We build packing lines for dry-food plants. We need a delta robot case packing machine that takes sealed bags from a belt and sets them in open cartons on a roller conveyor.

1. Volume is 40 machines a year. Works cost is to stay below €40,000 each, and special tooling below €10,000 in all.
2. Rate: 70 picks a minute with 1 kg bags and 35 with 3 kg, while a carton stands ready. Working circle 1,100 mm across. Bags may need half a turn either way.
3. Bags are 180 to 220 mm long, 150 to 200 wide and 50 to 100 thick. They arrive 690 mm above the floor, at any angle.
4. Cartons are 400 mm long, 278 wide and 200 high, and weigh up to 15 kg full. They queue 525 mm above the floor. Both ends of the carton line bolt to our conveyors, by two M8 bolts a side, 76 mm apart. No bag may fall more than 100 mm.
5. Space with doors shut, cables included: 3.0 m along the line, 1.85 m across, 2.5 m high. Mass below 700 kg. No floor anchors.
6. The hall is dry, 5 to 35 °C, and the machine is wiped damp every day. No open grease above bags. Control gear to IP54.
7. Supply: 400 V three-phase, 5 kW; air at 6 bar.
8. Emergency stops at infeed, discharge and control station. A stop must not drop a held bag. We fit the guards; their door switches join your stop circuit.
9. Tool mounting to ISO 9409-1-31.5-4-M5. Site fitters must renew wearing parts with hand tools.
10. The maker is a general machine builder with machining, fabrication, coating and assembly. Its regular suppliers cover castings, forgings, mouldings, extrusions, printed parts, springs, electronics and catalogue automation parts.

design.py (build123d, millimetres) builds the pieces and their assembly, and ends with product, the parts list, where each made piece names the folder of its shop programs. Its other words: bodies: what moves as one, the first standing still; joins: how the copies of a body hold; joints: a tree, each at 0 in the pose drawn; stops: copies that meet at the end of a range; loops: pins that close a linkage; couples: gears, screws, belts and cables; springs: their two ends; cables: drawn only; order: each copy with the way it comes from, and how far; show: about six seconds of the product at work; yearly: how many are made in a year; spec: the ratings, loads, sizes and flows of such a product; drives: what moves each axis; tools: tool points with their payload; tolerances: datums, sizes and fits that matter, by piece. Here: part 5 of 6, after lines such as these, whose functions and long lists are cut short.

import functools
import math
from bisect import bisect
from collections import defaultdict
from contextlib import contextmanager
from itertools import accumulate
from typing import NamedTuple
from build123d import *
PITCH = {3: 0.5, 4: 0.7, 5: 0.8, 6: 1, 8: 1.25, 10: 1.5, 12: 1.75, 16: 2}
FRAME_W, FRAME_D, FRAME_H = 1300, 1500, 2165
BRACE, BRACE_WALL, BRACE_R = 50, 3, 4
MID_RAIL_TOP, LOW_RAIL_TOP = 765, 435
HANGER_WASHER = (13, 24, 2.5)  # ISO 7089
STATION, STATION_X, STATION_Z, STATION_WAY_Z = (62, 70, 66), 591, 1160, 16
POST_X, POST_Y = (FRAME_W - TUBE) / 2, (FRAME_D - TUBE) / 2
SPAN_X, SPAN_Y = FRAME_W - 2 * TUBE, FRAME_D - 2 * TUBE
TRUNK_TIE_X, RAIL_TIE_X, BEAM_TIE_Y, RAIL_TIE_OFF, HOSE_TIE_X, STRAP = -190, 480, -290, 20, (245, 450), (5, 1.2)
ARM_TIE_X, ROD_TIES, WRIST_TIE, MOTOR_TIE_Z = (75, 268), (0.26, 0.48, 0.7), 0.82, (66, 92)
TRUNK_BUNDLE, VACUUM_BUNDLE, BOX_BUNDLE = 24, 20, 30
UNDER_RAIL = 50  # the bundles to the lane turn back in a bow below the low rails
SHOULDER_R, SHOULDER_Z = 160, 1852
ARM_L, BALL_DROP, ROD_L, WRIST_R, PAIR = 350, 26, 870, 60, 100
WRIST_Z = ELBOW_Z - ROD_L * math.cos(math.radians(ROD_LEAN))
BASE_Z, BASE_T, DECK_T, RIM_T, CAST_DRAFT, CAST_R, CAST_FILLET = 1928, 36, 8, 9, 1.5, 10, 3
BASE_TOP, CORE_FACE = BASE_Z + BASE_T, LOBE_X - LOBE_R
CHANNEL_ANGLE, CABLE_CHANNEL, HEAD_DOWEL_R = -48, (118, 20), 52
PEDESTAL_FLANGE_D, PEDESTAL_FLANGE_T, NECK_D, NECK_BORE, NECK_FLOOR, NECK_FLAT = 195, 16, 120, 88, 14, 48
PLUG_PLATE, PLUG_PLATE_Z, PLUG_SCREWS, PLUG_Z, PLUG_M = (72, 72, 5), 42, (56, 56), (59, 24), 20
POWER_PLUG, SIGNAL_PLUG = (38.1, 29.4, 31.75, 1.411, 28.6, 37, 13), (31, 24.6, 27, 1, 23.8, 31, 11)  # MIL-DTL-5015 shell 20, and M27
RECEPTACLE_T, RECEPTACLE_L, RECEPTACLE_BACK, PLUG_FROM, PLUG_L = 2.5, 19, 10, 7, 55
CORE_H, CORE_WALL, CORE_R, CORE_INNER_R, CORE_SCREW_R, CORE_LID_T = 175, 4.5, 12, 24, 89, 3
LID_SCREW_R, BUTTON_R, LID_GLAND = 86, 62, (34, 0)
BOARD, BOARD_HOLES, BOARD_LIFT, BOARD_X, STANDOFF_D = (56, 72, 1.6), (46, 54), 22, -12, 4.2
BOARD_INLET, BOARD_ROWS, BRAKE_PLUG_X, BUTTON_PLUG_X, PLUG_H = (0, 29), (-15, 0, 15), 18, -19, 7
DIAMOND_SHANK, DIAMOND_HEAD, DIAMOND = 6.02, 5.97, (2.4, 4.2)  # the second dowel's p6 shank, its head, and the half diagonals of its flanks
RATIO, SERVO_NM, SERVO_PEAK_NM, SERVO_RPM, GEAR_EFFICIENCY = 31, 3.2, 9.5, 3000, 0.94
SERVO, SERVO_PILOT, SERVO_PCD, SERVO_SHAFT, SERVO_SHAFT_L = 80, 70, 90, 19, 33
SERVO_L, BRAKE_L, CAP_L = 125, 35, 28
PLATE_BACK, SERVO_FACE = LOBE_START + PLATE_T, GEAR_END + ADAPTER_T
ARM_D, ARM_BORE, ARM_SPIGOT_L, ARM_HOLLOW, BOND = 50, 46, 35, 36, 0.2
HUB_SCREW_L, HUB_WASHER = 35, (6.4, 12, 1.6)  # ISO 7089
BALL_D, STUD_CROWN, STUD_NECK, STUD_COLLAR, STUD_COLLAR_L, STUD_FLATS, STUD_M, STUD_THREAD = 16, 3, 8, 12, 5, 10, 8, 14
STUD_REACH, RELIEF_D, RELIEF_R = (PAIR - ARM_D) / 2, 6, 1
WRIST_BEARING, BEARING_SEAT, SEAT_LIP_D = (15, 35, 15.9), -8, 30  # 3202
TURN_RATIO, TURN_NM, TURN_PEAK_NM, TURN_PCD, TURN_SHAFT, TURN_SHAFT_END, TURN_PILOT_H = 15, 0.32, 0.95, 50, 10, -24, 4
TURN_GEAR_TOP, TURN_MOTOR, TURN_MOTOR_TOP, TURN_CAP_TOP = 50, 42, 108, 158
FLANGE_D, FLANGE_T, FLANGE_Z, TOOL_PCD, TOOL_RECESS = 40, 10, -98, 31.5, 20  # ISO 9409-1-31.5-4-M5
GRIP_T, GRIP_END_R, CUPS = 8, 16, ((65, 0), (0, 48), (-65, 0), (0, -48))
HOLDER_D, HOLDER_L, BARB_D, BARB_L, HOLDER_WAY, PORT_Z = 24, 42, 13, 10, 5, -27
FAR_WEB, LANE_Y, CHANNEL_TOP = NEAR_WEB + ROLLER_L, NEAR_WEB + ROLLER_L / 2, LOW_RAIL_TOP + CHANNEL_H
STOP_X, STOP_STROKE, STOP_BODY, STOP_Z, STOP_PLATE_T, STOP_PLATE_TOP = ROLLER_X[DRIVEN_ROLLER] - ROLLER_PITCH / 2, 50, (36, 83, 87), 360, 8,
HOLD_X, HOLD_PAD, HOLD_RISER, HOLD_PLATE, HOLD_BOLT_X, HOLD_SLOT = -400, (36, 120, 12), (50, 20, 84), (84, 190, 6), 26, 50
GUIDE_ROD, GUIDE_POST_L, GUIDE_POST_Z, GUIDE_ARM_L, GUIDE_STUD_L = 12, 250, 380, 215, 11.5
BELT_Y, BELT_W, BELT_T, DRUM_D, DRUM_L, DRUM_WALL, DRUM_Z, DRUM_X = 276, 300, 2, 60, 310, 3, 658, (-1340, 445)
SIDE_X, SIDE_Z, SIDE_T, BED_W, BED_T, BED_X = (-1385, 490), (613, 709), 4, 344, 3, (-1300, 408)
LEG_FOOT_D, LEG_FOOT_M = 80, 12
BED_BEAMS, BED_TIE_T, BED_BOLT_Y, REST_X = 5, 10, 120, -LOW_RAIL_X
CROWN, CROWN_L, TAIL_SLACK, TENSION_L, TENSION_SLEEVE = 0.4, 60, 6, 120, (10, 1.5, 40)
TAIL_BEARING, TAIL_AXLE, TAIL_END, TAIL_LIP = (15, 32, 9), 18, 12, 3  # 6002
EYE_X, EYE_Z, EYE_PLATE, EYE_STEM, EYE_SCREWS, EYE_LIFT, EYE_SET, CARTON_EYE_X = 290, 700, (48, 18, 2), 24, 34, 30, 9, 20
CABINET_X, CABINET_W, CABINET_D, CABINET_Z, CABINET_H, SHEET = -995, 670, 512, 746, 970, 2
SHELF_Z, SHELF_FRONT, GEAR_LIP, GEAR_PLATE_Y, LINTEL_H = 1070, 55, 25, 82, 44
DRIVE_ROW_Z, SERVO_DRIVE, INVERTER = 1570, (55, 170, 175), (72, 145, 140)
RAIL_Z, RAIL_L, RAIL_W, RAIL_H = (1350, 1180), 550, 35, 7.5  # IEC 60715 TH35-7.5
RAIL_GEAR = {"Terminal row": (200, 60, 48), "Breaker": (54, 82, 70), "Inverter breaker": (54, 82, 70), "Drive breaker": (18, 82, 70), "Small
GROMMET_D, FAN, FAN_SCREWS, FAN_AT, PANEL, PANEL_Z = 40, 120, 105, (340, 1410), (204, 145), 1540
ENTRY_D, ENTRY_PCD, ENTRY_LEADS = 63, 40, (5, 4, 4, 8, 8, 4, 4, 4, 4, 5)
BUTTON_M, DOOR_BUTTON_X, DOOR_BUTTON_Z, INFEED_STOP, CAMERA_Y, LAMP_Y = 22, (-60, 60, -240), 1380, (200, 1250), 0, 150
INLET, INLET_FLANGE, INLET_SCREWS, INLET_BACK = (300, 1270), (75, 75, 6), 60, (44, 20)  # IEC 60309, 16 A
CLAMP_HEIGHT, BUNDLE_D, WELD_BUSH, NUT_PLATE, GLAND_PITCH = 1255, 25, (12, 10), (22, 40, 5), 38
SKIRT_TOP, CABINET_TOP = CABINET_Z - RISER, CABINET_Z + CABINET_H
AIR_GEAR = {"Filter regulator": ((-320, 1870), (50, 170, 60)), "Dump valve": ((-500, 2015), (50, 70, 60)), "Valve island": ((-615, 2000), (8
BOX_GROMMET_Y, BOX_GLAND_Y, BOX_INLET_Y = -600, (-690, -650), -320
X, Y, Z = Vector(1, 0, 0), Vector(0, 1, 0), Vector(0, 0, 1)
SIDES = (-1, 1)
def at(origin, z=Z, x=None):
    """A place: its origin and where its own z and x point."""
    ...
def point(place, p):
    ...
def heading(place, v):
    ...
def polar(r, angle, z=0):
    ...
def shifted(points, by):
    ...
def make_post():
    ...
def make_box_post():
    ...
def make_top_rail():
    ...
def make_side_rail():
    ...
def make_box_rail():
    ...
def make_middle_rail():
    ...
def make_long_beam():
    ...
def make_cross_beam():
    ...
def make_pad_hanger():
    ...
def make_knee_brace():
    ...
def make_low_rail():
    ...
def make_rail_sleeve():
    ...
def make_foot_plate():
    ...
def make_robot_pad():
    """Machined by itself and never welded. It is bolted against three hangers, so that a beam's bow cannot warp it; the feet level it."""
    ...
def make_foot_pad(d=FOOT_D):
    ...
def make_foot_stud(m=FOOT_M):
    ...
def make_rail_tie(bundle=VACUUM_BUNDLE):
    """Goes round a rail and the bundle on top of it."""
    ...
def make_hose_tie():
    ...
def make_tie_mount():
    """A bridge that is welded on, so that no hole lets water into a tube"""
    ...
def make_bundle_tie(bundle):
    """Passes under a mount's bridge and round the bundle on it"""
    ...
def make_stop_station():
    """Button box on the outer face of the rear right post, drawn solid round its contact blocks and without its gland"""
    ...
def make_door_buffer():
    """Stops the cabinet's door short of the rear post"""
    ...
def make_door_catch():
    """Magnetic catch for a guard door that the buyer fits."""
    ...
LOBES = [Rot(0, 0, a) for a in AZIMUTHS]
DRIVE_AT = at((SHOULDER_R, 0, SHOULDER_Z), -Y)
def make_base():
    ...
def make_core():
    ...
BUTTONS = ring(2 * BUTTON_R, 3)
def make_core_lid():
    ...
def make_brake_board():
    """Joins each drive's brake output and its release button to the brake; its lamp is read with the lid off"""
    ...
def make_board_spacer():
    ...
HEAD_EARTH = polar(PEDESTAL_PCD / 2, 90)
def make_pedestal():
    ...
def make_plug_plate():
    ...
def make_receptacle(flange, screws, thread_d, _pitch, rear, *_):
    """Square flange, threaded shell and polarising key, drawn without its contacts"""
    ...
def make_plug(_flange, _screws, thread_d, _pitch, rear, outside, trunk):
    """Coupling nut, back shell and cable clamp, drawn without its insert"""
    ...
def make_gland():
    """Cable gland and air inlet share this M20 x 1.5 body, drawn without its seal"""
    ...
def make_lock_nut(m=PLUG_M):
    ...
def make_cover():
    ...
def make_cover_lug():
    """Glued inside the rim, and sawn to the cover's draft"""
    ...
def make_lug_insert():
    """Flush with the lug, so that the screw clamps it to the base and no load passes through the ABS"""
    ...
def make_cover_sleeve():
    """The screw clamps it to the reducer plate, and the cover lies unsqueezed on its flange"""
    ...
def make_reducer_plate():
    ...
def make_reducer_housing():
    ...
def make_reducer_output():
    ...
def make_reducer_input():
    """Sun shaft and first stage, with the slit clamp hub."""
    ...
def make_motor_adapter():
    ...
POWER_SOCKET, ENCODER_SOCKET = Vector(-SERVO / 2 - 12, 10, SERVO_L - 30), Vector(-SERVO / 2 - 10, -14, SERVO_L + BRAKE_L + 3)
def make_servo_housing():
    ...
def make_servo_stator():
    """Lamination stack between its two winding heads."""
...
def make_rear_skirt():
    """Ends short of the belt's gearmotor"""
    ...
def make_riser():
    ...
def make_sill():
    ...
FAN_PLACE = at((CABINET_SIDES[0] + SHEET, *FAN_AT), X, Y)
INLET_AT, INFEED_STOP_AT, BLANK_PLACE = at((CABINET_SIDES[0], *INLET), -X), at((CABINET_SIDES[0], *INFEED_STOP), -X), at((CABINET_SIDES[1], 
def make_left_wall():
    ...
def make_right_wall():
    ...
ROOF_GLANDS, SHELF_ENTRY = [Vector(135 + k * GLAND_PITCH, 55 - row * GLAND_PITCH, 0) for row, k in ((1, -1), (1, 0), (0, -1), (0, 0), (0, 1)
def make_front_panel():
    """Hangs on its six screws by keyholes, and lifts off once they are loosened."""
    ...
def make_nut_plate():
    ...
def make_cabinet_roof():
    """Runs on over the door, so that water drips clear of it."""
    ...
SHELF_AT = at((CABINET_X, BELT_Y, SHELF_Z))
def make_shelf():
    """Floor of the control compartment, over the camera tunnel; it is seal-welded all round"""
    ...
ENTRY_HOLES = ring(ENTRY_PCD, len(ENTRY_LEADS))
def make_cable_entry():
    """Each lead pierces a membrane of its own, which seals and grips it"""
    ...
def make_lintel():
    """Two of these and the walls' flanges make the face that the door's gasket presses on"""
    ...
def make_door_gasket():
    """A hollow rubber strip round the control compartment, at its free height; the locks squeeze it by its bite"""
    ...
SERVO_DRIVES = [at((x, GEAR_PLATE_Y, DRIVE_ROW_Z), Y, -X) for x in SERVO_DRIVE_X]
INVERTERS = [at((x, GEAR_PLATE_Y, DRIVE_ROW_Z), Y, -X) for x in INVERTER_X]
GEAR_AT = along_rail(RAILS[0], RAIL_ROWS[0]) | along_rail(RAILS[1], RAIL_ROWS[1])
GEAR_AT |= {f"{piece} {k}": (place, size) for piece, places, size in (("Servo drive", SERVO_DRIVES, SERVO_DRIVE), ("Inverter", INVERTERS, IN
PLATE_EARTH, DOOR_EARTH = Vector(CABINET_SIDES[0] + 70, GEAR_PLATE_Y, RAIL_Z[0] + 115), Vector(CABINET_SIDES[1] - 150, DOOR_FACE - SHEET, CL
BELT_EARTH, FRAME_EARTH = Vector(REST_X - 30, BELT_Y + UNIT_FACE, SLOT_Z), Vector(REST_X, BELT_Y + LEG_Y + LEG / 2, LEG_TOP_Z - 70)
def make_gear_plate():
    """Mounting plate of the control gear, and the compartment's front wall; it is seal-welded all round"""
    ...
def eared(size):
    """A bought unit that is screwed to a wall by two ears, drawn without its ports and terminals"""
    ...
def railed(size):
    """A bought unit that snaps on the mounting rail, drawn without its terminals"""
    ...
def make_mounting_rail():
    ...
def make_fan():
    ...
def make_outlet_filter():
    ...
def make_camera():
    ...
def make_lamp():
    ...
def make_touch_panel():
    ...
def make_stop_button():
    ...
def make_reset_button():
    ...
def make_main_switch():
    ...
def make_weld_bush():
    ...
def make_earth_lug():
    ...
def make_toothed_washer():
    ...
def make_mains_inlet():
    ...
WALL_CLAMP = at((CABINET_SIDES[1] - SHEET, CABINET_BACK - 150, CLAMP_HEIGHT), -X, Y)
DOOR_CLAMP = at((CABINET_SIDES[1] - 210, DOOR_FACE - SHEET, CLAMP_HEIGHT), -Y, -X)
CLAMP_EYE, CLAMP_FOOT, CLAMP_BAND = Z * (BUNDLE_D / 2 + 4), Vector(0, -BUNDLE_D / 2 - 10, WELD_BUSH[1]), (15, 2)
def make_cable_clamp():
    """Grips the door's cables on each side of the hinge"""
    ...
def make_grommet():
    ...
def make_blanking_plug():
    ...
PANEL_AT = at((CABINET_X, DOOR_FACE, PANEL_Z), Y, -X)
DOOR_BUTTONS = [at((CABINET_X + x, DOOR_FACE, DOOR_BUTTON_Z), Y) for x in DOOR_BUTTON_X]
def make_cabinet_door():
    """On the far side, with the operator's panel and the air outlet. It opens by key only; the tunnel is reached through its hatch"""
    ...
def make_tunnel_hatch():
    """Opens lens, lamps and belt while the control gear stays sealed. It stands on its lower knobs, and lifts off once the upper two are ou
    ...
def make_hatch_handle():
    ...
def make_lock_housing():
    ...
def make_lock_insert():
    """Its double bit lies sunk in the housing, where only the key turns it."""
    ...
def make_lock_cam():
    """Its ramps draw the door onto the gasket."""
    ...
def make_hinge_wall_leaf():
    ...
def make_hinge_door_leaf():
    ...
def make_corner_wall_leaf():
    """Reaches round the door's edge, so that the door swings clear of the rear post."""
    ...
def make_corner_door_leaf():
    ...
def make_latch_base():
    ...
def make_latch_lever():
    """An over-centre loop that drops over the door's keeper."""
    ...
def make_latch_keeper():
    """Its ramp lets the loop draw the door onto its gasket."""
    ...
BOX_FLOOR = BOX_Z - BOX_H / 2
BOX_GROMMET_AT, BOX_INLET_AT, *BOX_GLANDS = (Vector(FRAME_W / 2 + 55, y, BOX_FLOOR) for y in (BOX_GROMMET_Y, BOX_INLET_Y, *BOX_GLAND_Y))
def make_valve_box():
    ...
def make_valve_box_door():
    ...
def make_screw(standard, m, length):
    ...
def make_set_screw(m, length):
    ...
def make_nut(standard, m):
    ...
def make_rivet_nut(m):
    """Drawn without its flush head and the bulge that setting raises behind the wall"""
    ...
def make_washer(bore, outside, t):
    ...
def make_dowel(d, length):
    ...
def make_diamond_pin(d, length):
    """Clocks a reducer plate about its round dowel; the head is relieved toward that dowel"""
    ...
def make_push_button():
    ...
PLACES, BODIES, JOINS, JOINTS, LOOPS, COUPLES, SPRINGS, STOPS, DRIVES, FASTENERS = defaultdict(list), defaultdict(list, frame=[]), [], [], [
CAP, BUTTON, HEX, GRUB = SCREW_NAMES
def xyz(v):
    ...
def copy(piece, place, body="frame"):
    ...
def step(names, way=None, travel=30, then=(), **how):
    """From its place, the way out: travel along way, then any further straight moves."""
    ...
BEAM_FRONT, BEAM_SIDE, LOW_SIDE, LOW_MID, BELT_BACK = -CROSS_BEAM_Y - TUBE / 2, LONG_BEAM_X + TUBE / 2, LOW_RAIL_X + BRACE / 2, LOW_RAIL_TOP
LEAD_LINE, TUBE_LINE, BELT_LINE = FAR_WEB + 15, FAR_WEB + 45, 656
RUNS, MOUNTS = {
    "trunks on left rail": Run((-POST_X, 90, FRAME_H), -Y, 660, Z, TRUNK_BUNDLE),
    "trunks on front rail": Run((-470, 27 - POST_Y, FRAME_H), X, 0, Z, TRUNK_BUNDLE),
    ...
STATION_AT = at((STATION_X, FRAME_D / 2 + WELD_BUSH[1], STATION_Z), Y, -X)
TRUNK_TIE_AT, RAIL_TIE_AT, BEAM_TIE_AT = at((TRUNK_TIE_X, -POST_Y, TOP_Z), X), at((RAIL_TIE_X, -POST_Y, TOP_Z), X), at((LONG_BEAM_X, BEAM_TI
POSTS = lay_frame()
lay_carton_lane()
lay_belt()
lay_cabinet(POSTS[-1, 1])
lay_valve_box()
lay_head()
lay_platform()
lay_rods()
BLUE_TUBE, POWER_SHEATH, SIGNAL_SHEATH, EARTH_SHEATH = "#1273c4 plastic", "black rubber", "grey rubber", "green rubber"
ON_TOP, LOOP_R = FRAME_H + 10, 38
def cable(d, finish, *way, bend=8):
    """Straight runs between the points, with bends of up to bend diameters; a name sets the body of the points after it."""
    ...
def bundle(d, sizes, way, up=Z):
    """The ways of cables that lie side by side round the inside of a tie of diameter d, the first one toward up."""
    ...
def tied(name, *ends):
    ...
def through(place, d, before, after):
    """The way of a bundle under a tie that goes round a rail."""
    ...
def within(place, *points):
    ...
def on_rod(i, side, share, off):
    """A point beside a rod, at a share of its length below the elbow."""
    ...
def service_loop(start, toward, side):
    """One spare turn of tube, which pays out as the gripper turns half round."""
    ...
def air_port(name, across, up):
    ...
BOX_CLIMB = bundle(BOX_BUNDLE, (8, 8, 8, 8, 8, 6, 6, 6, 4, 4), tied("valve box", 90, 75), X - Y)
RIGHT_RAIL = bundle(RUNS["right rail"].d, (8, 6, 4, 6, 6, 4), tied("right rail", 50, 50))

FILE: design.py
def lay_air():
    """From the valve box, over the frame and down two arms: one vacuum line to each cup."""
    out = BOX_GROMMET_AT
    hang = [out + Z * 40, out - Z * 105, (690, -770, BOX_FLOOR - 105)]
    rail = through(RAIL_TIE_AT, VACUUM_BUNDLE, 300, 50)[::-1]
    step([copy("Hose tie", at((x, rail[0].Y, rail[0].Z), X)) for x in HOSE_TIE_X], in_place="tied")
    over = bundle(VACUUM_BUNDLE, (8,) * 4, [(660, -768, ON_TOP - 25), (595, -760, ON_TOP + 14), *rail, *tied("long beam", 70, 40), *through(BEAM_TIE_AT, VACUUM_BUNDLE, 60, 35)], Z + Y)

    # From its last tie on the beam each pair hangs in a loop over the shoulder, and is tied to the arm close to the hub
    loops = {
        2: [(168, -215, ON_TOP + 5), *tied("shoulder 2", 35, 35), (190, -175, 2020), (185, -70, 2005), (105, -70, 1975), "arm 2", (52, -90, 1925)],
        1: [(105, -115, ON_TOP + 2), *tied("over cross beam", 45, 45), (-105, -137, ON_TOP + 6), *tied("shoulder 1", 40, 45), (-275, -100, 2015), (-190, -20, 2000), (-100, 0, 1990), "arm 1", (-100, 0, 1915)],
    }
    grip = Pos(0, 0, WRIST_Z + FLANGE_Z - GRIP_T)
    slack = {0: [(25, -95, 20), (90, -55, -50)], 3: [(10, -115, 30), (-75, -130, -50)], 2: [(-130, -95, 20), (-185, -60, -55)], 1: [(-150, -70, 10), (-170, 60, -45)]}
    bows = {1: (Vector(6, 4, 0), Vector(24, 12, 0)), 2: (Vector(26, 2, 0), Vector(50, -50, 0))}
    strands = (Vector(4, 4, 4), Vector(-4, -4, 4), Vector(4, -4, -4), Vector(-4, 4, -4))
    for k, (strand, (cup, i)) in enumerate(zip(strands, ((0, 2), (3, 2), (2, 1), (1, 1)))):
        port, side = air_port("Ejector bank", 40 * k - 60, -1), Y * (4.2 if k % 2 else -4.2)
        eye, beside = SHOULDER_Z + ARM_D / 2 + 8, Y * 12.5 + side.cross(Z)
        below = shifted(slack[cup], Z * WRIST_Z)
        fitting = point(grip, Vector(CUPS[cup]) + Vector(CUPS[cup]).normalized() * (HOLDER_D / 2 + FITTING_REACH) + Z * (PORT_Z + 4))
        *hanging, arm, turn = loops[i]
        on_arm = within(LOBES[i - 1], (SHOULDER_R, 0, eye + 14), *[(SHOULDER_R + r, 0, eye) for r in (ARM_TIE_X[0] - 25, *ARM_TIE_X, ARM_TIE_X[1] + 50)])
        pair = bundle(16, (8, 8), [on_arm[-1], *on_arm[-2::-1], turn, *hanging[::-1]], heading(LOBES[i - 1], -Y))[k % 2][::-1]
        cable(8, BLUE_TUBE, port, port - Z * 45, *shifted(hang, strand), *BOX_CLIMB[1 + k], *over[k], *pair[:len(hanging)],
              arm, *pair[len(hanging):], point(LOBES[i - 1], Vector(SHOULDER_R + ARM_L + 10, 120, SHOULDER_Z + 20) + strand),
              f"rod {i}b", on_rod(i, 1, 0.11, beside + Y * 45), on_rod(i, 1, 0.2, beside), on_rod(i, 1, 0.72, beside), on_rod(i, 1, 0.77, beside + bows[i][0]), *service_loop(on_rod(i, 1, 0.88, beside + bows[i][1]), below[0], 1 if k % 2 else -1),
              "platform", *below, "tool", fitting + Z * 60, fitting + Z * 20, fitting, bend=10)

    # Carton stop and clamp: along the right rail, down the back of the rear post, and under the lane
    post, low = tied("rear post", 50, 90), tied("right low rail", 50, 65)
    under = low[-1] - Z * (BRACE / 2 + UNDER_RAIL)
    way = [(690, 720, ON_TOP + 5), (735, 765, 2080), (715, 765, 1975), *post, (FRAME_W / 2 + 30, post[-1].Y, LOW_MID), (FRAME_W / 2 + 20, SPAN_Y / 2 - 20, LOW_MID), *low, under + X * 8, under - X * 100, *tied("four tubes under lane", 50, 40)]
    down, onward = bundle(14, (6, 6, 4, 4), way), bundle(8, (4, 4), tied("two tubes under lane", 40, 40), Y)
    for k, along in enumerate((12, 72)):
        stop, clamp = point(STOP_AT, (STOP_BODY[0] / 2, 0, along)), point(HOLD_AT, (0, STOP_BODY[1] / 2, along))
        riser = Vector(HOLD_X + 100 + 5 * k, FAR_WEB + 85, LOW_RAIL_TOP - 12)
        for d, across, climb, rail, *lane in (
            (6, 12 * k - 6, 6 + k, 3 + k, *down[k], (330, FAR_WEB - 20, stop.Z - 8 * k), stop + Vector(45, 110, 0), stop + X * 40, stop),
            (4, 12 * k - 30, 8 + k, 2 + 3 * k, *down[2 + k], *onward[k], riser, (riser.X, riser.Y, CHANNEL_TOP + 10), clamp + Vector(50, 0, 8), clamp + X * 20, clamp),
        ):
            port, strand = air_port("Valve island", across, -1), Vector(11, 6 * k - 3, d + 6 * k)
            cable(d, BLUE_TUBE, port, (port.X, port.Y, 1800), *shifted(hang, strand), *BOX_CLIMB[climb], *shifted([(690, -765, ON_TOP + 15), (625, -715, ON_TOP + 25)], strand), *RIGHT_RAIL[rail][::-1], *lane, bend=48 / d)

    # Inside the box. The ejectors are fed ahead of the dump valve, so that a stop drops no bag
    cable(10, BLUE_TUBE, BOX_INLET_AT, BOX_INLET_AT + Z * 40, air_port("Filter regulator", 0, -1) - Z * 30, air_port("Filter regulator", 0, -1))
    for d, finish, a, b, z in (
        (10, BLUE_TUBE, air_port("Filter regulator", -15, 1), air_port("Ejector bank", 65, 1), 2000),
        (8, BLUE_TUBE, air_port("Filter regulator", 0, 1), air_port("Dump valve", 15, 1), 2090),
        (8, BLUE_TUBE, air_port("Dump valve", -15, 1), air_port("Valve island", 28, 1), 2085),
        (6, SIGNAL_SHEATH, air_port("Valve island", -8, 1), air_port("Ejector bank", -60, 1), 2125),
        (4, SIGNAL_SHEATH, air_port("Valve island", 8, 1), air_port("Filter regulator", 15, 1), 2110),
    ):
        cable(d, finish, a, (a.X, a.Y, z), (b.X, b.Y, z), b, bend=4)


def lay_head_wiring():
    """From the pedestal's connectors through the base to motors, encoders and brakes"""
    deck, lid = Pos(0, 0, BASE_Z), Pos(0, 0, BASE_Z - CORE_H - CORE_LID_T)
    power, signal = (Vector(0, RECEPTACLE_BACK - PLUG_PLATE[2] - NECK_FLAT, BASE_TOP + z) for z in PLUG_Z)
    board = lid * Pos(BOARD_X, 0, CORE_LID_T + BOARD_LIFT + BOARD[2] + PLUG_H)

    def down(plug, way):
        return [plug + X * way.X / 2, (way.X, way.Y, plug.Z), way]

    def channel(r, aside, z):
        return point(Rot(0, 0, CHANNEL_ANGLE), (r, aside, z))

    for lobe, row, button in zip(LOBES, BOARD_ROWS, (BUTTONS[2], BUTTONS[0], BUTTONS[1])):
        place, servo = deck * lobe, lobe * DRIVE_AT * Pos(0, 0, SERVO_FACE)
        for d, finish, plug, aside, socket in ((7, POWER_SHEATH, power, 5, POWER_SOCKET), (5, SIGNAL_SHEATH, signal, -2, ENCODER_SOCKET)):
            cable(d, finish, *down(plug, point(place, channel(10, aside, 6))), *within(place, channel(100, aside, 6), channel(140, aside, -22)), *within(servo, (socket.X - 4, socket.Y, -15), socket - Z * 30, socket), bend=3.5)
        plug, brake = point(board, (BRAKE_PLUG_X, row)), Vector(-SERVO / 2, -3, SERVO_L + BRAKE_L / 2)
        cable(3, POWER_SHEATH, plug, plug + Z * 30, *within(place, channel(34, -7, -40), channel(34, -7, 5), channel(100, -7, 5), channel(135, -7, -20)), *within(servo, (-74, -3, 0), brake - X * 32, brake), bend=5)
        for s in SIDES:
            plug, lug = point(board, (BUTTON_PLUG_X + 1.25 * s, row)), point(lid, button + Vector(2 * s, 0, 19))
            cable(1.5, SIGNAL_SHEATH, plug, plug + Z * (25 + s), (lug.X, lug.Y, plug.Z + 25 + s), lug)
    inlet, gland_top = point(board, BOARD_INLET), point(lid, LID_GLAND)
    cable(5, SIGNAL_SHEATH, *down(signal, point(deck, (-8, 16, -30))), inlet + Z * 40, inlet, bend=3.5)

    # The fourth motor's two leads hang from the lid to the rear rod and follow it. A loop over the wrist takes its swing, and two ties hold them to the motor.
    # Anywhere in the envelope the first span has 150 to spare, and the loop 80.
    for d, plug, socket, strand, sag in zip(TURN_LEADS, (power, signal), TURN_SOCKETS[::-1], (X * 3, X * -2.6), ([(95, 90, 1625), (115, 290, 1650), (105, 400, 1770)], [(62, 50, 1665), (95, 150, 1640), (105, 290, 1655), (98, 400, 1775)])):
        rod = ((0.09, (0, 55, 0)), (0.2, Y * 12), (0.5, Y * 12), (0.54, (-28, 6, 0)), (0.59, (-28, -45, 0)), (0.64, (-24, 8, 0)), (0.68, Y * 12), (WRIST_TIE + 0.02, Y * 12), (0.9, (20, 45, 0)))
        wrist = shifted([(-65, 135, 10), (-45, 65, 24), *[(0, (TURN_MOTOR + d) / 2, z) for z in (28, *MOTOR_TIE_Z, MOTOR_TIE_Z[1] + 4)]], strand) + [socket - Z * 5, socket]
        cable(d, POWER_SHEATH, *down(plug, point(deck, strand - Z * 30)), *shifted([gland_top + Z * 60, gland_top - Z * 22, gland_top - Z * (10 * d + 15)], strand), *sag,
              "rod 3b", *[on_rod(3, 1, share, Vector(off) + strand) for share, off in rod], "platform", *shifted(wrist, Z * WRIST_Z), bend=14)
    earth = point(deck, HEAD_EARTH + Vector(-4, -3, BASE_T + NECK_FLOOR + 2))
    cable(3, EARTH_SHEATH, power + X * -10, (-26, -12, power.Z), (-20, 20, earth.Z + 18), earth)


def terminal(unit, up, across=0, deep=0):
    """A clamp on top of or under a unit on the gear plate."""
    place, size = GEAR_AT[unit]
    return place.position + Vector(across, 14 + deep, up * size[1] / 2)

def lay_cabinet_wiring():
    """Between the units on the gear plate, and on to door, tunnel, conveyors, stop buttons, valve box and head"""
    upper, middle, lower = RAIL_Z[0] + 90, sum(RAIL_Z) / 2 - 8, RAIL_Z[1] - 82
    drives, inverters = [f"Servo drive {k}" for k in range(len(SERVO_DRIVES))], [f"Inverter {k}" for k in range(len(INVERTERS))]

    def link(d, finish, a, b, z):
        cable(d, finish, a, (a.X, a.Y, z), (b.X, b.Y, z), b, bend=3.5)

    def to_door(d, finish, a, z, end, k):
        """With a hanging loop between the two clamps, which pays out as the door opens."""
        wall, door = ([point(clamp, CLAMP_EYE + X * x + Vector(0, *tuple(polar(8, 360 / 7 * k))[:2])) for x in (-50, 50)] for clamp in (WALL_CLAMP, DOOR_CLAMP))
        cable(d, finish, a, (a.X, a.Y, z), (a.X, 250 + 10 * k, z), *wall, wall[1] + Vector(-15, 25, -140), "cabinet door", door[0] + Vector(25, -25, -140), *door, door[1] - Vector(40, 50, 0), end - Vector(0, 75, 25), end - Y * 40, end, bend=5)

    def to_tunnel(finish, a, k, *way):
        hole, z = point(SHELF_AT, SHELF_ENTRY + ENTRY_HOLES[k]), a.Z - 28
        cable(ENTRY_LEADS[k], finish, a, (a.X, a.Y, z), (a.X, 290, z), (hole.X + 70, hole.Y - 50, max(z - 150, SHELF_Z + 60)), hole + Z * 60, hole - Z * 50, *way, bend=5)

    def to_roof(start, z, k):
        gland = ROOF_GLANDS[k] + Vector(CABINET_X, BELT_Y, CABINET_TOP)
        return [start, (start.X, start.Y, z), (start.X, gland.Y, z), (gland.X, gland.Y, z + 130), gland + Z * 330]

    # Mains and earth
    stop, switch, reset = (point(place, -Z * deep) for place, deep in zip(DOOR_BUTTONS, (45, 60, 45)))
    entry = terminal("Terminal row", 1, -60, 14)
    cable(10, POWER_SHEATH, socket := point(INLET_AT, -Z * INLET_BACK[1]), (entry.X, socket.Y, socket.Z), (entry.X, entry.Y, socket.Z), entry, bend=4)
    to_door(9, POWER_SHEATH, terminal("Terminal row", -1, -60, 8), lower, switch + X * 5, 0)
    to_door(9, POWER_SHEATH, terminal("Breaker", -1, 0, 8), lower, switch - X * 5, 2)
    to_door(4, EARTH_SHEATH, terminal("Terminal row", -1, -30, 8), lower + 12, DOOR_EARTH - Vector(5, WELD_BUSH[1] + 1, 0), 1)
    earth, lug = terminal("Terminal row", 1, -92), PLATE_EARTH + Vector(-5, WELD_BUSH[1] + 1, 0)
    cable(4, EARTH_SHEATH, earth, earth + Z * 30, (lug.X - 20, lug.Y, earth.Z + 55), lug - X * 20, lug, bend=4)
    link(10, POWER_SHEATH, terminal("Breaker", 1), terminal("Mains filter", -1, 10), middle)
    link(10, POWER_SHEATH, terminal("Mains filter", -1, -10, 40), terminal("Contactor 0", -1, 12, 40), middle)
    link(10, POWER_SHEATH, terminal("Contactor 0", 1, -12), terminal("Contactor 1", 1, 12), upper - 12)
    link(7, POWER_SHEATH, terminal("Mains filter", -1, 10, 28), terminal("Small breaker 1", -1, 0, 28), middle)
    link(7, POWER_SHEATH, terminal("Small breaker 1", 1), terminal("Power supply", 1, 12), upper)

    # A comb on the branch breakers shares out the phases
    link(10, POWER_SHEATH, terminal("Contactor 1", -1, -10, 14), terminal("Inverter breaker", -1, 0, 14), middle + 18)
    for k, unit in enumerate(("Small breaker 0", "Drive breaker 2", "Drive breaker 1", "Drive breaker 0")):
        link(4, POWER_SHEATH, terminal("Inverter breaker", -1, 14 - 6 * k, 36), terminal(unit, -1, 0, 36), middle + 36 - 5 * k)
        link(8, POWER_SHEATH, terminal(unit, 1, 0, 10 * k + 6), terminal(drives[-1 - k], -1, -15, 10 * k + 6), upper - 6 * k)
    for k, unit in enumerate(inverters):
        link(8, POWER_SHEATH, terminal("Inverter breaker", 1, 16 - 26 * k, 22), terminal(unit, -1, -30, 22), upper - 12 * k)

    # 24 V, stop circuit and bus
    link(6, SIGNAL_SHEATH, terminal("Power supply", -1, 0, 20), terminal("Fuse row", 1, 0, 20), middle - 4)
    for k, (unit, up) in enumerate((("Controller", 1), ("Safety relay", 1), ("Screen clamp 1", -1))):
        link(4, SIGNAL_SHEATH, terminal("Fuse row", 1, 7 * k + 7, 6 * k), terminal(unit, up, -10, 6 * k), middle - 10 + 6 * k)
    for k, unit in enumerate(("Contactor 0", "Contactor 1")):
        link(3, SIGNAL_SHEATH, terminal("Safety relay", 1, -17 + 5 * k, 50 + 4 * k), terminal(unit, -1, 0, 50 + 4 * k), middle + 14)
    link(4, SIGNAL_SHEATH, terminal("Fuse row", 1, -7, 32), terminal("Controller", 1, 55, 32), middle - 13)
    to_door(4, SIGNAL_SHEATH, terminal("Fuse row", -1, 14, 30), lower + 16, point(PANEL_AT, (40, 0, -30)), 6)
    to_door(4, SIGNAL_SHEATH, terminal("Safety relay", -1, 4, 45), lower + 8, stop, 3)
    to_door(4, SIGNAL_SHEATH, terminal("Safety relay", -1, -8, 45), lower + 8, reset, 5)
    start, infeed = terminal("Safety relay", 1, 8, 80), point(INFEED_STOP_AT, Z * -45)
    cable(4, SIGNAL_SHEATH, start, start + Z * 25, (start.X, infeed.Y + 30, start.Z + 25), infeed + Vector(60, 30, 5), infeed + X * 25, infeed, bend=4)
    to_door(5, SIGNAL_SHEATH, terminal("Controller", -1, 50, 30), lower + 8, point(PANEL_AT, Z * -30), 4)
    link(4, SIGNAL_SHEATH, terminal("Controller", 1, 40), terminal(drives[0], -1, 20), middle)
    link(4, SIGNAL_SHEATH, terminal("Safety relay", 1, 0, 66), terminal(drives[0], -1, 20, 66), middle)
    for a, b in zip(units := drives + inverters, units[1:]):
        link(4, SIGNAL_SHEATH, terminal(a, 1, -15, 40), terminal(b, 1, 15, 40), CABINET_TOP - 36)
    fan, start = point(FAN_PLACE, (-FAN / 2, 0, 19)), terminal("Fuse row", 1, -15, 24)
    cable(4, SIGNAL_SHEATH, start, start + Z * 22, start + Vector(0, 115, 22), (fan.X + 40, start.Y + 115, start.Z + 22), fan - Y * 45, fan)

    # To the head. Each trunk ends in a screen clamp, and its cores go straight on to the drives: motors, and encoders with brakes
    for k, unit in enumerate(drives):
        link(6, POWER_SHEATH, terminal(unit, -1, 0, 70), terminal("Screen clamp 0", 1, 10 - 7 * k, 22), upper - 24 + 7 * k)
        link(5, SIGNAL_SHEATH, terminal(unit, -1, 10, 110), terminal("Screen clamp 1", 1, 10 - 7 * k, 22), upper + 16 - 6 * k)
    spare = [*through(TRUNK_TIE_AT, TRUNK_BUNDLE, 90, 150), (-40, -590, ON_TOP)]
    way = [(-POST_X - 110, 200, ON_TOP - 15), *tied("trunks on left rail", 85, 108), *tied("trunks on front rail", 45, 70)[1:], *spare, *tied("trunks behind front rail", 85, 100), (-315, -520, 2065), (-205, -300, 1985), *tied("trunks on cross beam", 100, 100), (0, -265, 2150)]
    for k, (sizes, finish, z, strand) in enumerate(zip((POWER_PLUG, SIGNAL_PLUG), (POWER_SHEATH, SIGNAL_SHEATH), PLUG_Z, bundle(TRUNK_BUNDLE, (POWER_PLUG[-1], SIGNAL_PLUG[-1]), way, Y))):
        start, plug = terminal(f"Screen clamp {k}", 0, 0, 51), Vector(0, -NECK_FLAT - PLUG_PLATE[2] - PLUG_L + 20, BASE_TOP + z)
        cable(sizes[-1], finish, *to_roof(start, start.Z, k)[1:], *strand, plug - Y * (95 + 25 * k), plug, bend=110 / sizes[-1])

    # Along the left rail and behind the rear one: the controller's lead to the valve box, the safety relay's to the dump valve, and the stop station's
    rear = bundle(16, (8, 6, 6), [(-POST_X - 90, 325, ON_TOP - 10), *tied("leads on left rail", 55, 90), (-POST_X + 20, FRAME_D / 2 + 25, ON_TOP), *tied("leads on rear rail", 80, 70)])
    leads = ((8, "#d8283c plastic", terminal("Controller", 1, 65, 40), air_port("Valve island", -25, 1), 0), (6, POWER_SHEATH, terminal("Safety relay", 1, 17, 40), air_port("Dump valve", 0, 1), 5))
    for k, (gland, (d, finish, start, end, climb)) in enumerate(zip(BOX_GLANDS, leads)):
        corner = shifted([(585, 770, ON_TOP + 5), (POST_X, 700, ON_TOP + 8)], Vector(-9, 0, 3) * k)
        top, foot = ([(650, -762, ON_TOP + 22)], [(670, -758, BOX_FLOOR - 90), gland - Z * 90]) if k else ([(630, -775, ON_TOP + 20), (692, -778, ON_TOP - 30)], [(730, -785, BOX_FLOOR - 135), gland - Z * 125 - X * 30])
        cable(d, finish, *to_roof(start, middle + 8, 2 + k), *rear[k], *corner, *RIGHT_RAIL[k], *top, *BOX_CLIMB[climb][::-1], *foot, gland - Z * 45, gland + Z * 120, (end.X + 42 * k, BOX_GLAND_Y[0] + 12 * k, end.Z + 50 + 30 * k), end + Z * (50 + 30 * k), end, bend=56 / d)
    end = point(STATION_AT, Z * STATION_WAY_Z)
    cable(6, POWER_SHEATH, *to_roof(terminal("Safety relay", 1, 8, 30), middle + 8, 4), *rear[2], *tied("stop lead", 80, 25), end + Z * 65, end, bend=9)

    # Camera and lamps
    camera = point(SHELF_AT, (-14.5, CAMERA_Y, -20))
    to_tunnel(SIGNAL_SHEATH, terminal("Controller", -1, 30, 45), 0, camera - X * 60 - Z * 10, camera)
    for k, s in enumerate(SIDES):
        end = point(SHELF_AT, (-200, s * LAMP_Y, -11))
        to_tunnel(SIGNAL_SHEATH, terminal("Fuse row", -1, -21, 22 + 6 * k), 1 + k, end - X * 35 - Z * 20, end)

    # Down the tunnel's wall to the belt's motor and encoder; the rest go on along the belt's far side
    wall = bundle(RUNS["tunnel"].d, (8, 5, 4, 8, 4, 4, 4), tied("tunnel", 35, 35), -Y)
    for k, (finish, start, hole, x) in enumerate(((POWER_SHEATH, terminal(inverters[1], -1, 20, 100), 3, -120), (SIGNAL_SHEATH, terminal("Controller", -1, -50, 45), 9, -172))):
        end, z = point(DRIVE_DRUM_AT, (x, -WORM_OFFSET, GEARBOX_MID - 48)), CABINET_Z - 28 + 10 * k
        to_tunnel(finish, start, hole, *wall[k], (wall[k][-1].X, wall[k][-1].Y, z), (SIDE_X[0], BELT_BACK - 22, z), end - Y * (60 + 10 * k), end)
    side = tied("belt side", 65, 35)
    motor, carton, photocell, belt, frame = bundle(16, (8, 4, 4, 4, 4), [side[0] + Vector(-10, 8, 100), *side], -X)
    for k, (seat, *way) in enumerate(((BELT_EARTH, *wall[5], *belt), (FRAME_EARTH, *wall[6], *frame, (REST_X - 75, BELT_BACK + 45, SIDE_Z[0])))):
        lug = seat + Vector(-5, WELD_BUSH[1] + 1, 0)
        to_tunnel(EARTH_SHEATH, terminal("Terminal row", -1, -90 + 10 * k, 8), 7 + k, *way, lug - X * 30, lug)
    eye, far = Vector(EYE_X, BELT_Y - UNIT_FACE - 35, EYE_Z + EYE_LIFT), tied("belt photocell", 40, EYE_X - RUNS["belt photocell"].places[-1].position.X)
    to_tunnel(SIGNAL_SHEATH, terminal("Controller", -1, -30, 45), 6, *wall[4], *photocell, *far, (eye.X, far[-1].Y, SIDE_Z[0] - 8), (eye.X, eye.Y - 25, SIDE_Z[0] - 8), eye - Y * 25, eye)

    low = tied("left low rail", 75, 95)
    under = low[-1] - Z * (BRACE / 2 + UNDER_RAIL)
    lane = bundle(14, (8, 4), [(low[0].X - 20, low[0].Y + 8, SIDE_Z[0]), *low, under - X * 8, under + X * 110, *tied("two leads under lane", 50, 45)], Y)
    end, eye = point(LANE_MOTOR_AT, Z * 215), point(CARTON_EYE_AT, (0, EYE_LIFT, -33))
    to_tunnel(POWER_SHEATH, terminal(inverters[0], -1, 20, 100), 4, *wall[3], *motor, *lane[0], *tied("lane motor", 40, 50), (end.X, LEAD_LINE - 30, end.Z), end)
    to_tunnel(SIGNAL_SHEATH, terminal("Controller", -1, -15, 45), 5, *wall[2], *carton, *lane[1], (eye.X - 30, TUBE_LINE, LOW_RAIL_TOP - 26), (eye.X, eye.Y + 55, LOW_RAIL_TOP - 20), eye + Y * 55, eye)


def tie_bundles():
    for name, stretch in RUNS.items():
        ties = [copy(f"Bundle tie {stretch.d}", place) for place in stretch.places]
        step(ties, in_place="tied")
        JOINS.extend([*pair, "tie"] for pair in zip(ties, MOUNTS[name]))


lay_air()
lay_head_wiring()
lay_cabinet_wiring()
tie_bundles()


def copies(name, piece):
    return [place * piece for place in PLACES[name]]


if __name__ == "__main__":
    assembly = Compound(children=[
        *copies("Post", make_post()),  # Post
        *copies("Foot plate", make_foot_plate()),  # Foot plate
        *copies("Box post", make_box_post()),  # Box post
        *copies("Middle rail", make_middle_rail()),  # Middle rail
        *copies("Top rail", make_top_rail()),  # Top rail
        *copies("Knee brace", make_knee_brace()),  # Knee brace
        *copies("Side rail", make_side_rail()),  # Side rail
        *copies("Low rail", make_low_rail()),  # Low rail
        *copies("Rail sleeve", make_rail_sleeve()),  # Rail sleeve
        *copies("Rest leg", make_rest_leg()),  # Rest leg
        *copies("Stand top", make_stand_top()),  # Stand top
        *copies("Stand sleeve", make_stand_sleeve()),  # Stand sleeve
        *copies("Box rail", make_box_rail()),  # Box rail
        *copies("Cross beam", make_cross_beam()),  # Cross beam
        *copies("Long beam", make_long_beam()),  # Long beam
        *copies("Pad hanger", make_pad_hanger()),  # Pad hanger
        *copies("Hanger washer", make_washer(*HANGER_WASHER)),  # Hanger washer
        *copies("Hex bolt M12x110", make_screw(HEX, 12, 110)),  # Hex bolt M12x110
        *copies("Robot pad", make_robot_pad()),  # Robot pad
        *copies("Frame foot pad", make_foot_pad()),  # Frame foot pad
        *copies("Frame foot stud", make_foot_stud()),  # Frame foot stud
        *copies("Thin nut M16", make_nut("ISO4035", 16)),  # Thin nut M16
        *copies("Rail tie", make_rail_tie()),  # Rail tie
        *copies("Trunk tie", make_rail_tie(TRUNK_BUNDLE)),  # Trunk tie
        *copies("Tie mount", make_tie_mount()),  # Tie mount
        *copies("Bundle tie 8", make_bundle_tie(8)),  # Bundle tie 8
        *copies("Bundle tie 14", make_bundle_tie(14)),  # Bundle tie 14
        *copies("Bundle tie 16", make_bundle_tie(16)),  # Bundle tie 16
        *copies("Bundle tie 20", make_bundle_tie(20)),  # Bundle tie 20
        *copies("Bundle tie 24", make_bundle_tie(24)),  # Bundle tie 24
        *copies("Bundle tie 30", make_bundle_tie(30)),  # Bundle tie 30
        *copies("Door catch", make_door_catch()),  # Door catch
        *copies("Stop station", make_stop_station()),  # Stop station
        *copies("Door buffer", make_door_buffer()),  # Door buffer
        *copies("Hose tie", make_hose_tie()),  # Hose tie
        *copies("Button screw M4x16", make_screw(BUTTON, 4, 16)),  # Button screw M4x16
        *copies("Rivet nut M6", make_rivet_nut(6)),  # Rivet nut M6
        *copies("Button screw M6x12", make_screw(BUTTON, 6, 12)),  # Button screw M6x12
        *copies("Weld bush", make_weld_bush()),  # Weld bush
        *copies("Earth lug", make_earth_lug()),  # Earth lug
        *copies("Toothed washer", make_toothed_washer()),  # Toothed washer
        *copies("Button screw M5x10", make_screw(BUTTON, 5, 10)),  # Button screw M5x10
        *copies("Near channel", make_near_channel()),  # Near channel
        *copies("Far channel", make_far_channel()),  # Far channel
        *copies("Channel end", make_channel_end()),  # Channel end
        *copies("Lane tie", make_lane_tie()),  # Lane tie
        *copies("Stop plate", make_stop_plate()),  # Stop plate
        *copies("Hex bolt M8x65", make_screw(HEX, 8, 65)),  # Hex bolt M8x65
        *copies("Lock nut M8", make_nut("ISO10511", 8)),  # Lock nut M8
        *copies("Stop cylinder", make_stop_cylinder()),  # Stop cylinder
        *copies("Stop piston", make_stop_piston()),  # Stop piston
        *copies("Stop blade", make_stop_blade()),  # Stop blade
        *copies("Cap screw M6x65", make_screw(CAP, 6, 65)),  # Cap screw M6x65
        *copies("Cap screw M6x16", make_screw(CAP, 6, 16)),  # Cap screw M6x16
        *copies("Guide bracket", make_guide_bracket()),  # Guide bracket
        *copies("Rivet nut M5", make_rivet_nut(5)),  # Rivet nut M5
        *copies("Entry trough", make_entry_trough()),  # Entry trough
        *copies("Middle trough", make_middle_trough()),  # Middle trough
        *copies("Drive trough", make_drive_trough()),  # Drive trough
        *copies("Button screw M5x12", make_screw(BUTTON, 5, 12)),  # Button screw M5x12
        *copies("Lane gearmotor", make_lane_gearmotor()),  # Lane gearmotor
        *copies("Lane motor shaft", make_lane_motor_shaft()),  # Lane motor shaft
        *copies("Motor cradle", make_motor_cradle()),  # Motor cradle
        *copies("Cradle cheek", make_cradle_cheek()),  # Cradle cheek
        *copies("Hex bolt M8x16", make_screw(HEX, 8, 16)),  # Hex bolt M8x16
        *copies("Drive sprocket", make_drive_sprocket()),  # Drive sprocket
        *copies("Set screw M5x6", make_set_screw(5, 6)),  # Set screw M5x6
        *copies("Drive guard", make_drive_guard()),  # Drive guard
        *copies("Button screw M6x16", make_screw(BUTTON, 6, 16)),  # Button screw M6x16
        *copies("Roller axle", make_roller_axle()),  # Roller axle
        *copies("Roller", make_roller()),  # Roller
        *copies("Roller chain", make_roller_chain()),  # Roller chain
        *copies("Drive chain", make_drive_chain()),  # Drive chain
        *copies("Chain cover", make_chain_cover()),  # Chain cover
        *copies("Rivet nut M4", make_rivet_nut(4)),  # Rivet nut M4
        *copies("Sensor bracket", make_sensor_bracket()),  # Sensor bracket
        *copies("Button screw M4x12", make_screw(BUTTON, 4, 12)),  # Button screw M4x12
        *copies("Photocell", make_photocell()),  # Photocell
        *copies("Sensor nut", make_nut("ISO4035", 12)),  # Sensor nut
        *copies("Clamp riser", make_clamp_riser()),  # Clamp riser
        *copies("Clamp plate", make_clamp_plate()),  # Clamp plate
        *copies("Clamp pad", make_clamp_pad()),  # Clamp pad
        *copies("Hex bolt M8x40", make_screw(HEX, 8, 40)),  # Hex bolt M8x40
        *copies("Guide bar", make_guide_bar()),  # Guide bar
        *copies("Guide strip", make_guide_strip()),  # Guide strip
        *copies("Guide end", make_guide_end()),  # Guide end
        *copies("Guide arm", make_guide_arm()),  # Guide arm
        *copies("Cross clamp", make_cross_clamp()),  # Cross clamp
        *copies("Set screw M6x8", make_set_screw(6, 8)),  # Set screw M6x8
        *copies("Guide post", make_guide_post()),  # Guide post
        *copies("Star knob", make_star_knob()),  # Star knob
        *copies("Stand leg", make_stand_leg()),  # Stand leg
        *copies("Stand tie", make_stand_tie()),  # Stand tie
        *copies("Leg plate", make_leg_plate()),  # Leg plate
        *copies("Stand foot pad", make_foot_pad(LEG_FOOT_D)),  # Stand foot pad
        *copies("Stand foot stud", make_foot_stud(LEG_FOOT_M)),  # Stand foot stud
        *copies("Thin nut M12", make_nut("ISO4035", 12)),  # Thin nut M12
        *copies("Belt side", make_belt_side()),  # Belt side
        *copies("Bed beam", make_bed_beam()),  # Bed beam
        *copies("Belt bed", make_belt_bed()),  # Belt bed
        *copies("Bed tie", make_bed_tie()),  # Bed tie
        *copies("Skirt spacer", make_skirt_spacer()),  # Skirt spacer
        *copies("Drum shell", make_drum_shell()),  # Drum shell
        *copies("Drum hub", make_drum_hub()),  # Drum hub
        *copies("Drum shaft", make_drum_shaft()),  # Drum shaft
        *copies("Nip cheek", make_nip_cheek()),  # Nip cheek
        *copies("Nip pan", make_nip_pan()),  # Nip pan
        *copies("Cap screw M8x25", make_screw(CAP, 8, 25)),  # Cap screw M8x25
        *copies("Flange bearing", make_flange_bearing()),  # Flange bearing
        *copies("Flange bearing ring", make_flange_bearing_ring()),  # Flange bearing ring
        *copies("Drum key", make_drum_key()),  # Drum key
        *copies("Belt gearmotor", make_belt_gearmotor()),  # Belt gearmotor
        *copies("Belt motor sleeve", make_belt_motor_sleeve()),  # Belt motor sleeve
        *copies("Tail axle", make_tail_axle()),  # Tail axle
        *copies("Tail cup", make_tail_cup()),  # Tail cup
        *copies("Tail inner ring", make_bearing_ring(*TAIL_BEARING, True)),  # Tail inner ring
        *copies("Tail outer ring", make_bearing_ring(*TAIL_BEARING, False)),  # Tail outer ring
        *copies("Hex bolt M6x120", make_screw(HEX, 6, TENSION_L)),  # Hex bolt M6x120
        *copies("Tension sleeve", make_tension_sleeve()),  # Tension sleeve
        *copies("Nut M6", make_nut("ISO4032", 6)),  # Nut M6
        *copies("Belt", make_belt()),  # Belt
        *copies("Return slide", make_return_slide()),  # Return slide
        *copies("Slide plate", make_slide_plate()),  # Slide plate
        *copies("Button screw M5x20", make_screw(BUTTON, 5, 20)),  # Button screw M5x20
        *copies("Button screw M5x16", make_screw(BUTTON, 5, 16)),  # Button screw M5x16
        *copies("Torque arm", make_torque_arm()),  # Torque arm
        *copies("Torque post", make_torque_post()),  # Torque post
        *copies("Front skirt", make_front_skirt()),  # Front skirt
        *copies("Rear skirt", make_rear_skirt()),  # Rear skirt
        *copies("Cap screw M6x12", make_screw(CAP, 6, 12)),  # Cap screw M6x12
        *copies("Hex bolt M8x50", make_screw(HEX, 8, 50)),  # Hex bolt M8x50
        *copies("Riser", make_riser()),  # Riser
        *copies("Left wall", make_left_wall()),  # Left wall
        *copies("Right wall", make_right_wall()),  # Right wall
        *copies("Sill", make_sill()),  # Sill
        *copies("Shelf", make_shelf()),  # Shelf
        *copies("Nut plate", make_nut_plate()),  # Nut plate
        *copies("Gear plate", make_gear_plate()),  # Gear plate
        *copies("Cabinet roof", make_cabinet_roof()),  # Cabinet roof
        *copies("Lintel", make_lintel()),  # Lintel
        *copies("Cable entry", make_cable_entry()),  # Cable entry
        *copies("Cable gland", make_gland()),  # Cable gland
        *copies("Gland nut", make_lock_nut()),  # Gland nut
        *copies("Grommet", make_grommet()),  # Grommet
        *copies("Blanking plug", make_blanking_plug()),  # Blanking plug
        *copies("Mains inlet", make_mains_inlet()),  # Mains inlet
        *copies("Cable clamp", make_cable_clamp()),  # Cable clamp
        *copies("Camera", make_camera()),  # Camera
        *copies("Cap screw M3x6", make_screw(CAP, 3, 6)),  # Cap screw M3x6
        *copies("Lamp", make_lamp()),  # Lamp
        *copies("Fan", make_fan()),  # Fan
        *copies("Button screw M4x10", make_screw(BUTTON, 4, 10)),  # Button screw M4x10
        *copies("Mounting rail", make_mounting_rail()),  # Mounting rail
        *copies("Servo drive", eared(SERVO_DRIVE)),  # Servo drive
        *copies("Cap screw M4x12", make_screw(CAP, 4, 12)),  # Cap screw M4x12
        *copies("Turn drive", eared(SERVO_DRIVE)),  # Turn drive
        *copies("Inverter", eared(INVERTER)),  # Inverter
        *copies("Terminal row", railed(RAIL_GEAR["Terminal row"])),  # Terminal row
        *copies("Breaker", railed(RAIL_GEAR["Breaker"])),  # Breaker
        *copies("Inverter breaker", railed(RAIL_GEAR["Inverter breaker"])),  # Inverter breaker
        *copies("Drive breaker", railed(RAIL_GEAR["Drive breaker"])),  # Drive breaker
        *copies("Small breaker", railed(RAIL_GEAR["Small breaker"])),  # Small breaker
        *copies("Fuse row", railed(RAIL_GEAR["Fuse row"])),  # Fuse row
        *copies("Screen clamp", railed(RAIL_GEAR["Screen clamp"])),  # Screen clamp
        *copies("Mains filter", railed(RAIL_GEAR["Mains filter"])),  # Mains filter
        *copies("Contactor", railed(RAIL_GEAR["Contactor"])),  # Contactor
        *copies("Safety relay", railed(RAIL_GEAR["Safety relay"])),  # Safety relay
        *copies("Power supply", railed(RAIL_GEAR["Power supply"])),  # Power supply
        *copies("Controller", railed(RAIL_GEAR["Controller"])),  # Controller
        *copies("Front panel", make_front_panel()),  # Front panel
        *copies("Cabinet door", make_cabinet_door()),  # Cabinet door
        *copies("Door gasket", make_door_gasket()),  # Door gasket
        *copies("Tunnel hatch", make_tunnel_hatch()),  # Tunnel hatch
        *copies("Hatch handle", make_hatch_handle()),  # Hatch handle
        *copies("Lock housing", make_lock_housing()),  # Lock housing
        *copies("Lock insert", make_lock_insert()),  # Lock insert
        *copies("Lock cam", make_lock_cam()),  # Lock cam
        *copies("Outlet filter", make_outlet_filter()),  # Outlet filter
        *copies("Corner wall leaf", make_corner_wall_leaf()),  # Corner wall leaf
        *copies("Corner door leaf", make_corner_door_leaf()),  # Corner door leaf
        *copies("Touch panel", make_touch_panel()),  # Touch panel
        *copies("Button screw M4x8", make_screw(BUTTON, 4, 8)),  # Button screw M4x8
        *copies("Stop button", make_stop_button()),  # Stop button
        *copies("Panel nut", make_lock_nut(BUTTON_M)),  # Panel nut
        *copies("Main switch", make_main_switch()),  # Main switch
        *copies("Reset button", make_reset_button()),  # Reset button
        *copies("Hinge wall leaf", make_hinge_wall_leaf()),  # Hinge wall leaf
        *copies("Hinge door leaf", make_hinge_door_leaf()),  # Hinge door leaf
        *copies("Latch keeper", make_latch_keeper()),  # Latch keeper
        *copies("Latch base", make_latch_base()),  # Latch base
        *copies("Latch lever", make_latch_lever()),  # Latch lever
        *copies("Cap screw M6x35", make_screw(CAP, 6, 35)),  # Cap screw M6x35
        *copies("Valve box", make_valve_box()),  # Valve box
        *copies("Filter regulator", eared(AIR_GEAR["Filter regulator"][1])),  # Filter regulator
        *copies("Dump valve", eared(AIR_GEAR["Dump valve"][1])),  # Dump valve

        *copies("Valve island", eared(AIR_GEAR["Valve island"][1])),  # Valve island
        *copies("Ejector bank", eared(AIR_GEAR["Ejector bank"][1])),  # Ejector bank
        *copies("Air inlet", make_gland()),  # Air inlet
        *copies("Valve box door", make_valve_box_door()),  # Valve box door
        *copies("Base", make_base()),  # Base
        *copies("Reducer plate", make_reducer_plate()),  # Reducer plate
        *copies("Dowel 6x20", make_dowel(6, 20)),  # Dowel 6x20
        *copies("Diamond pin", make_diamond_pin(DIAMOND_SHANK, 20)),  # Diamond pin
        *copies("Reducer housing", make_reducer_housing()),  # Reducer housing
        *copies("Reducer output", make_reducer_output()),  # Reducer output
        *copies("Reducer input", make_reducer_input()),  # Reducer input
        *copies("Cap screw M5x20", make_screw(CAP, 5, 20)),  # Cap screw M5x20
        *copies("Motor adapter", make_motor_adapter()),  # Motor adapter
        *copies("Cap screw M5x30", make_screw(CAP, 5, 30)),  # Cap screw M5x30
        *copies("Servo housing", make_servo_housing()),  # Servo housing
        *copies("Servo rotor", make_servo_rotor()),  # Servo rotor
        *copies("Servo stator", make_servo_stator()),  # Servo stator
        *copies("Servo front bearing", make_servo_front_bearing()),  # Servo front bearing
        *copies("Servo rear bearing", make_servo_rear_bearing()),  # Servo rear bearing
        *copies("Servo brake", make_servo_brake()),  # Servo brake
        *copies("Servo encoder", make_servo_encoder()),  # Servo encoder
        *copies("Servo cap", make_servo_cap()),  # Servo cap
        *copies("Cap screw M6x20", make_screw(CAP, 6, 20)),  # Cap screw M6x20
        *copies("Cap screw M5x16", make_screw(CAP, 5, 16)),  # Cap screw M5x16
        *copies("Set screw M12x12", make_set_screw(12, 12)),  # Set screw M12x12
        *copies("Arm hub", make_arm_hub()),  # Arm hub
        *copies("Hub washer", make_washer(*HUB_WASHER)),  # Hub washer
        *copies("Hub screw", make_screw(CAP, 6, HUB_SCREW_L)),  # Hub screw
        *copies("Dowel 6x16", make_dowel(6, 16)),  # Dowel 6x16
        *copies("Arm tube", make_arm_tube()),  # Arm tube
        *copies("Hose saddle", make_hose_saddle()),  # Hose saddle
        *copies("Arm tie", make_arm_tie()),  # Arm tie
        *copies("Cap screw M4x25", make_screw(CAP, 4, 25)),  # Cap screw M4x25
        *copies("Nut M4", make_nut("ISO4032", 4)),  # Nut M4
        *copies("Elbow", make_elbow()),  # Elbow
        *copies("Ball stud", make_ball_stud()),  # Ball stud
        *copies("Cap screw M8x50", make_screw(CAP, 8, 50)),  # Cap screw M8x50
        *copies("Core", make_core()),  # Core
        *copies("Cap screw M6x50", make_screw(CAP, 6, 50)),  # Cap screw M6x50
        *copies("Core lid", make_core_lid()),  # Core lid
        *copies("Board spacer", make_board_spacer()),  # Board spacer
        *copies("Brake button", make_push_button()),  # Brake button
        *copies("Brake board", make_brake_board()),  # Brake board
        *copies("Cap screw M3x8", make_screw(CAP, 3, 8)),  # Cap screw M3x8
        *copies("Cover", make_cover()),  # Cover
        *copies("Cover lug", make_cover_lug()),  # Cover lug
        *copies("Lug insert", make_lug_insert()),  # Lug insert
        *copies("Cover sleeve", make_cover_sleeve()),  # Cover sleeve
        *copies("Cap screw M5x50 with patch", make_screw(CAP, 5, 50)),  # Cap screw M5x50 with patch
        *copies("Button screw M5x16 with patch", make_screw(BUTTON, 5, 16)),  # Button screw M5x16 with patch
        *copies("Pedestal", make_pedestal()),  # Pedestal
        *copies("Cap screw M8x30", make_screw(CAP, 8, 30)),  # Cap screw M8x30
        *copies("Plug plate", make_plug_plate()),  # Plug plate
        *copies("Connector", make_receptacle(*POWER_PLUG)),  # Connector
        *copies("Signal connector", make_receptacle(*SIGNAL_PLUG)),  # Signal connector
        *copies("Power plug", make_plug(*POWER_PLUG)),  # Power plug
        *copies("Signal plug", make_plug(*SIGNAL_PLUG)),  # Signal plug
        *copies("Dowel 8x20", make_dowel(8, 20)),  # Dowel 8x20
        *copies("Hex bolt M12x30", make_screw(HEX, 12, 30)),  # Hex bolt M12x30
        *copies("Platform", make_platform()),  # Platform
        *copies("Wrist inner ring", make_bearing_ring(*WRIST_BEARING, True)),  # Wrist inner ring
        *copies("Wrist outer ring", make_bearing_ring(*WRIST_BEARING, False)),  # Wrist outer ring
        *copies("Spindle", make_spindle()),  # Spindle
        *copies("Circlip", make_circlip()),  # Circlip
        *copies("Turn motor", make_turn_motor()),  # Turn motor
        *copies("Turn rotor", make_turn_rotor()),  # Turn rotor
        *copies("Turn gear", make_turn_gear()),  # Turn gear
        *copies("Turn shaft", make_turn_shaft()),  # Turn shaft
        *copies("Turn key", make_turn_key()),  # Turn key
        *copies("Turn encoder", make_turn_encoder()),  # Turn encoder
        *copies("Motor tie", make_motor_tie()),  # Motor tie
        *copies("Cap screw M3x12", make_screw(CAP, 3, 12)),  # Cap screw M3x12
        *copies("Gripper plate", make_gripper_plate()),  # Gripper plate
        *copies("Dowel 5x16", make_dowel(5, 16)),  # Dowel 5x16
        *copies("Cup holder", make_cup_holder()),  # Cup holder
        *copies("Elbow fitting", make_elbow_fitting()),  # Elbow fitting
        *copies("Cup bellows", make_cup_bellows()),  # Cup bellows
        *copies("Cup lip", make_cup_lip()),  # Cup lip
        *copies("Rod tube", make_rod_tube()),  # Rod tube
        *copies("Socket", make_socket()),  # Socket
        *copies("Liner", make_liner()),  # Liner
        *copies("Spring bush", make_spring_bush()),  # Spring bush
        *copies("Cap screw M4x40", make_screw(CAP, 4, 40)),  # Cap screw M4x40
        *copies("Lock nut M4", make_nut("ISO10511", 4)),  # Lock nut M4
        *copies("Rod tie", make_rod_tie()),  # Rod tie
        *copies("Rod spring", make_rod_spring()),  # Rod spring
    ])

STEEL, FREE_STEEL, ALLOY, CAST_ALLOY = "stainless steel 304", "stainless steel 303", "aluminium 6061-T6", "aluminium A356"
BRUSHED, RED, WHITE, BLACK = "stainless steel", "#a5182a paint", "#eceaf0 plastic", "black paint"


def made(material, finish, *names, **more):
    return {name: {"folder": name.lower().replace(" ", "_"), "material": material, "finish": finish, **more} for name in names}


def bought(what, material, finish, grams, threads=(), **more):
    return {"bought": what, "material": material, "finish": finish, **({"grams": grams} if grams else {}), **({"threads": list(threads)} if threads else {}), **more}


def inside(bores):
    return [{"male": False, "d": b.d, "pitch": b.pitch, "from": xyz(b.at), "to": xyz(b.at + b.along * b.depth)} for b in bores]


def thread(d, start, end, pitch=None, male=True):
    return [{"male": male, "d": d, "pitch": pitch or PITCH[d], "from": [0, 0, start], "to": [0, 0, end]}]


SERVO_UNIT = "AC servo motor 1 kW 230 V, 80 mm flange, with 24 V brake and absolute encoder"
GEAR_UNIT = f"planetary reducer size 90, flange output, {RATIO}:1"
TURN_UNIT = f"AC servo motor 100 W 230 V with absolute encoder and planetary reducer {TURN_RATIO}:1"
LANE_UNIT, BELT_UNIT = "gear motor 200 W 400 V, 90 rpm", "worm gear motor 180 W 400 V, 93 rpm, hollow shaft, with encoder"
ROLLER_UNIT, STOP_UNIT = "conveyor roller 50 x 525 with sealed bearings and double sprocket 06B", "guided air cylinder 20 x 50"
CUP_UNIT, UNIT_BEARING = "modular bellows suction cup 44", "flange bearing unit UFL004"
WRIST_UNIT = "double-row angular contact ball bearing 3202-2RS, 15 x 35 x 15.9"
HINGE_UNIT, CORNER_UNIT, LATCH_UNIT = "cabinet hinge 50 x 36", "corner hinge 50 for a door 20 deep", "toggle latch 100 with over-centre spring"
LOCK_UNIT = "quarter-turn cabinet lock M22, IP65, for a double-bit key, with stops and a detent spring"

PIECES = {
    **made(STEEL, BRUSHED, "Post", "Box post", "Top rail", "Side rail", "Box rail", "Middle rail", "Cross beam", "Knee brace", "Low rail", "Foot plate", "Robot pad"),
    **made(STEEL, BRUSHED, "Near channel", "Far channel", "Channel end", "Lane tie", "Chain cover", *TROUGHS, "Drive guard", "Motor cradle", "Cradle cheek", "Stop plate", "Clamp plate", "Guide post"),
    **made(STEEL, BRUSHED, "Belt side", "Bed beam", "Belt bed", "Bed tie", "Stand leg", "Rest leg", "Torque arm", "Stand top", "Stand tie", "Leg plate", "Drum shell", "Drum hub", "Drum shaft", "Sensor bracket", "Rail sleeve", "Stand sleeve", "Nip pan", "Slide plate"),
    **made(STEEL, BRUSHED, "Skirt spacer", "Front skirt", "Rear skirt", "Sill", "Nut plate", "Left wall", "Right wall", "Front panel", "Cabinet roof", "Shelf", "Gear plate", "Lintel", "Cabinet door", "Valve box", "Valve box door"),
    **made(FREE_STEEL, BRUSHED, "Tail cup", "Tail axle", "Spindle"),
    **made(FREE_STEEL, BRUSHED, "Guide arm", threads=thread(8, -2.5, -GUIDE_STUD_L)),
    **made(ALLOY, "aluminium", "Guide bracket", "Cross clamp", "Guide bar", "Clamp riser", "Clamp pad", "Nip cheek", "Riser", "Stop blade", "Pedestal", "Motor adapter", "Socket", "Platform", "Gripper plate", "Cup holder"),
    **made(ALLOY, BLACK, "Reducer plate", "Arm hub", "Elbow"),
    **made(CAST_ALLOY, RED, "Base", "Core"),
    **made("aluminium 5052-H32", RED, "Core lid"),
    **made("brass C260", "brass", "Plug plate"),
    **made("ABS", WHITE, "Cover", "Cover lug"),
    **made("acetal (POM)", WHITE, "Liner", "Spring bush", "Return slide"),
    **made("HDPE", "white plastic", "Guide strip"),
    **made("PA12", "white plastic", "Hose saddle"),
    **made("PA12", "grey plastic", "Guide end"),
    **made("stainless steel 420", "stainless steel", "Ball stud", threads=thread(STUD_M, RELIEF_Z - RELIEF_R, STUD_END)),
    **made(STEEL, BRUSHED, "Rod spring", "Long beam", "Pad hanger", "Torque post", "Tension sleeve", "Tunnel hatch"),
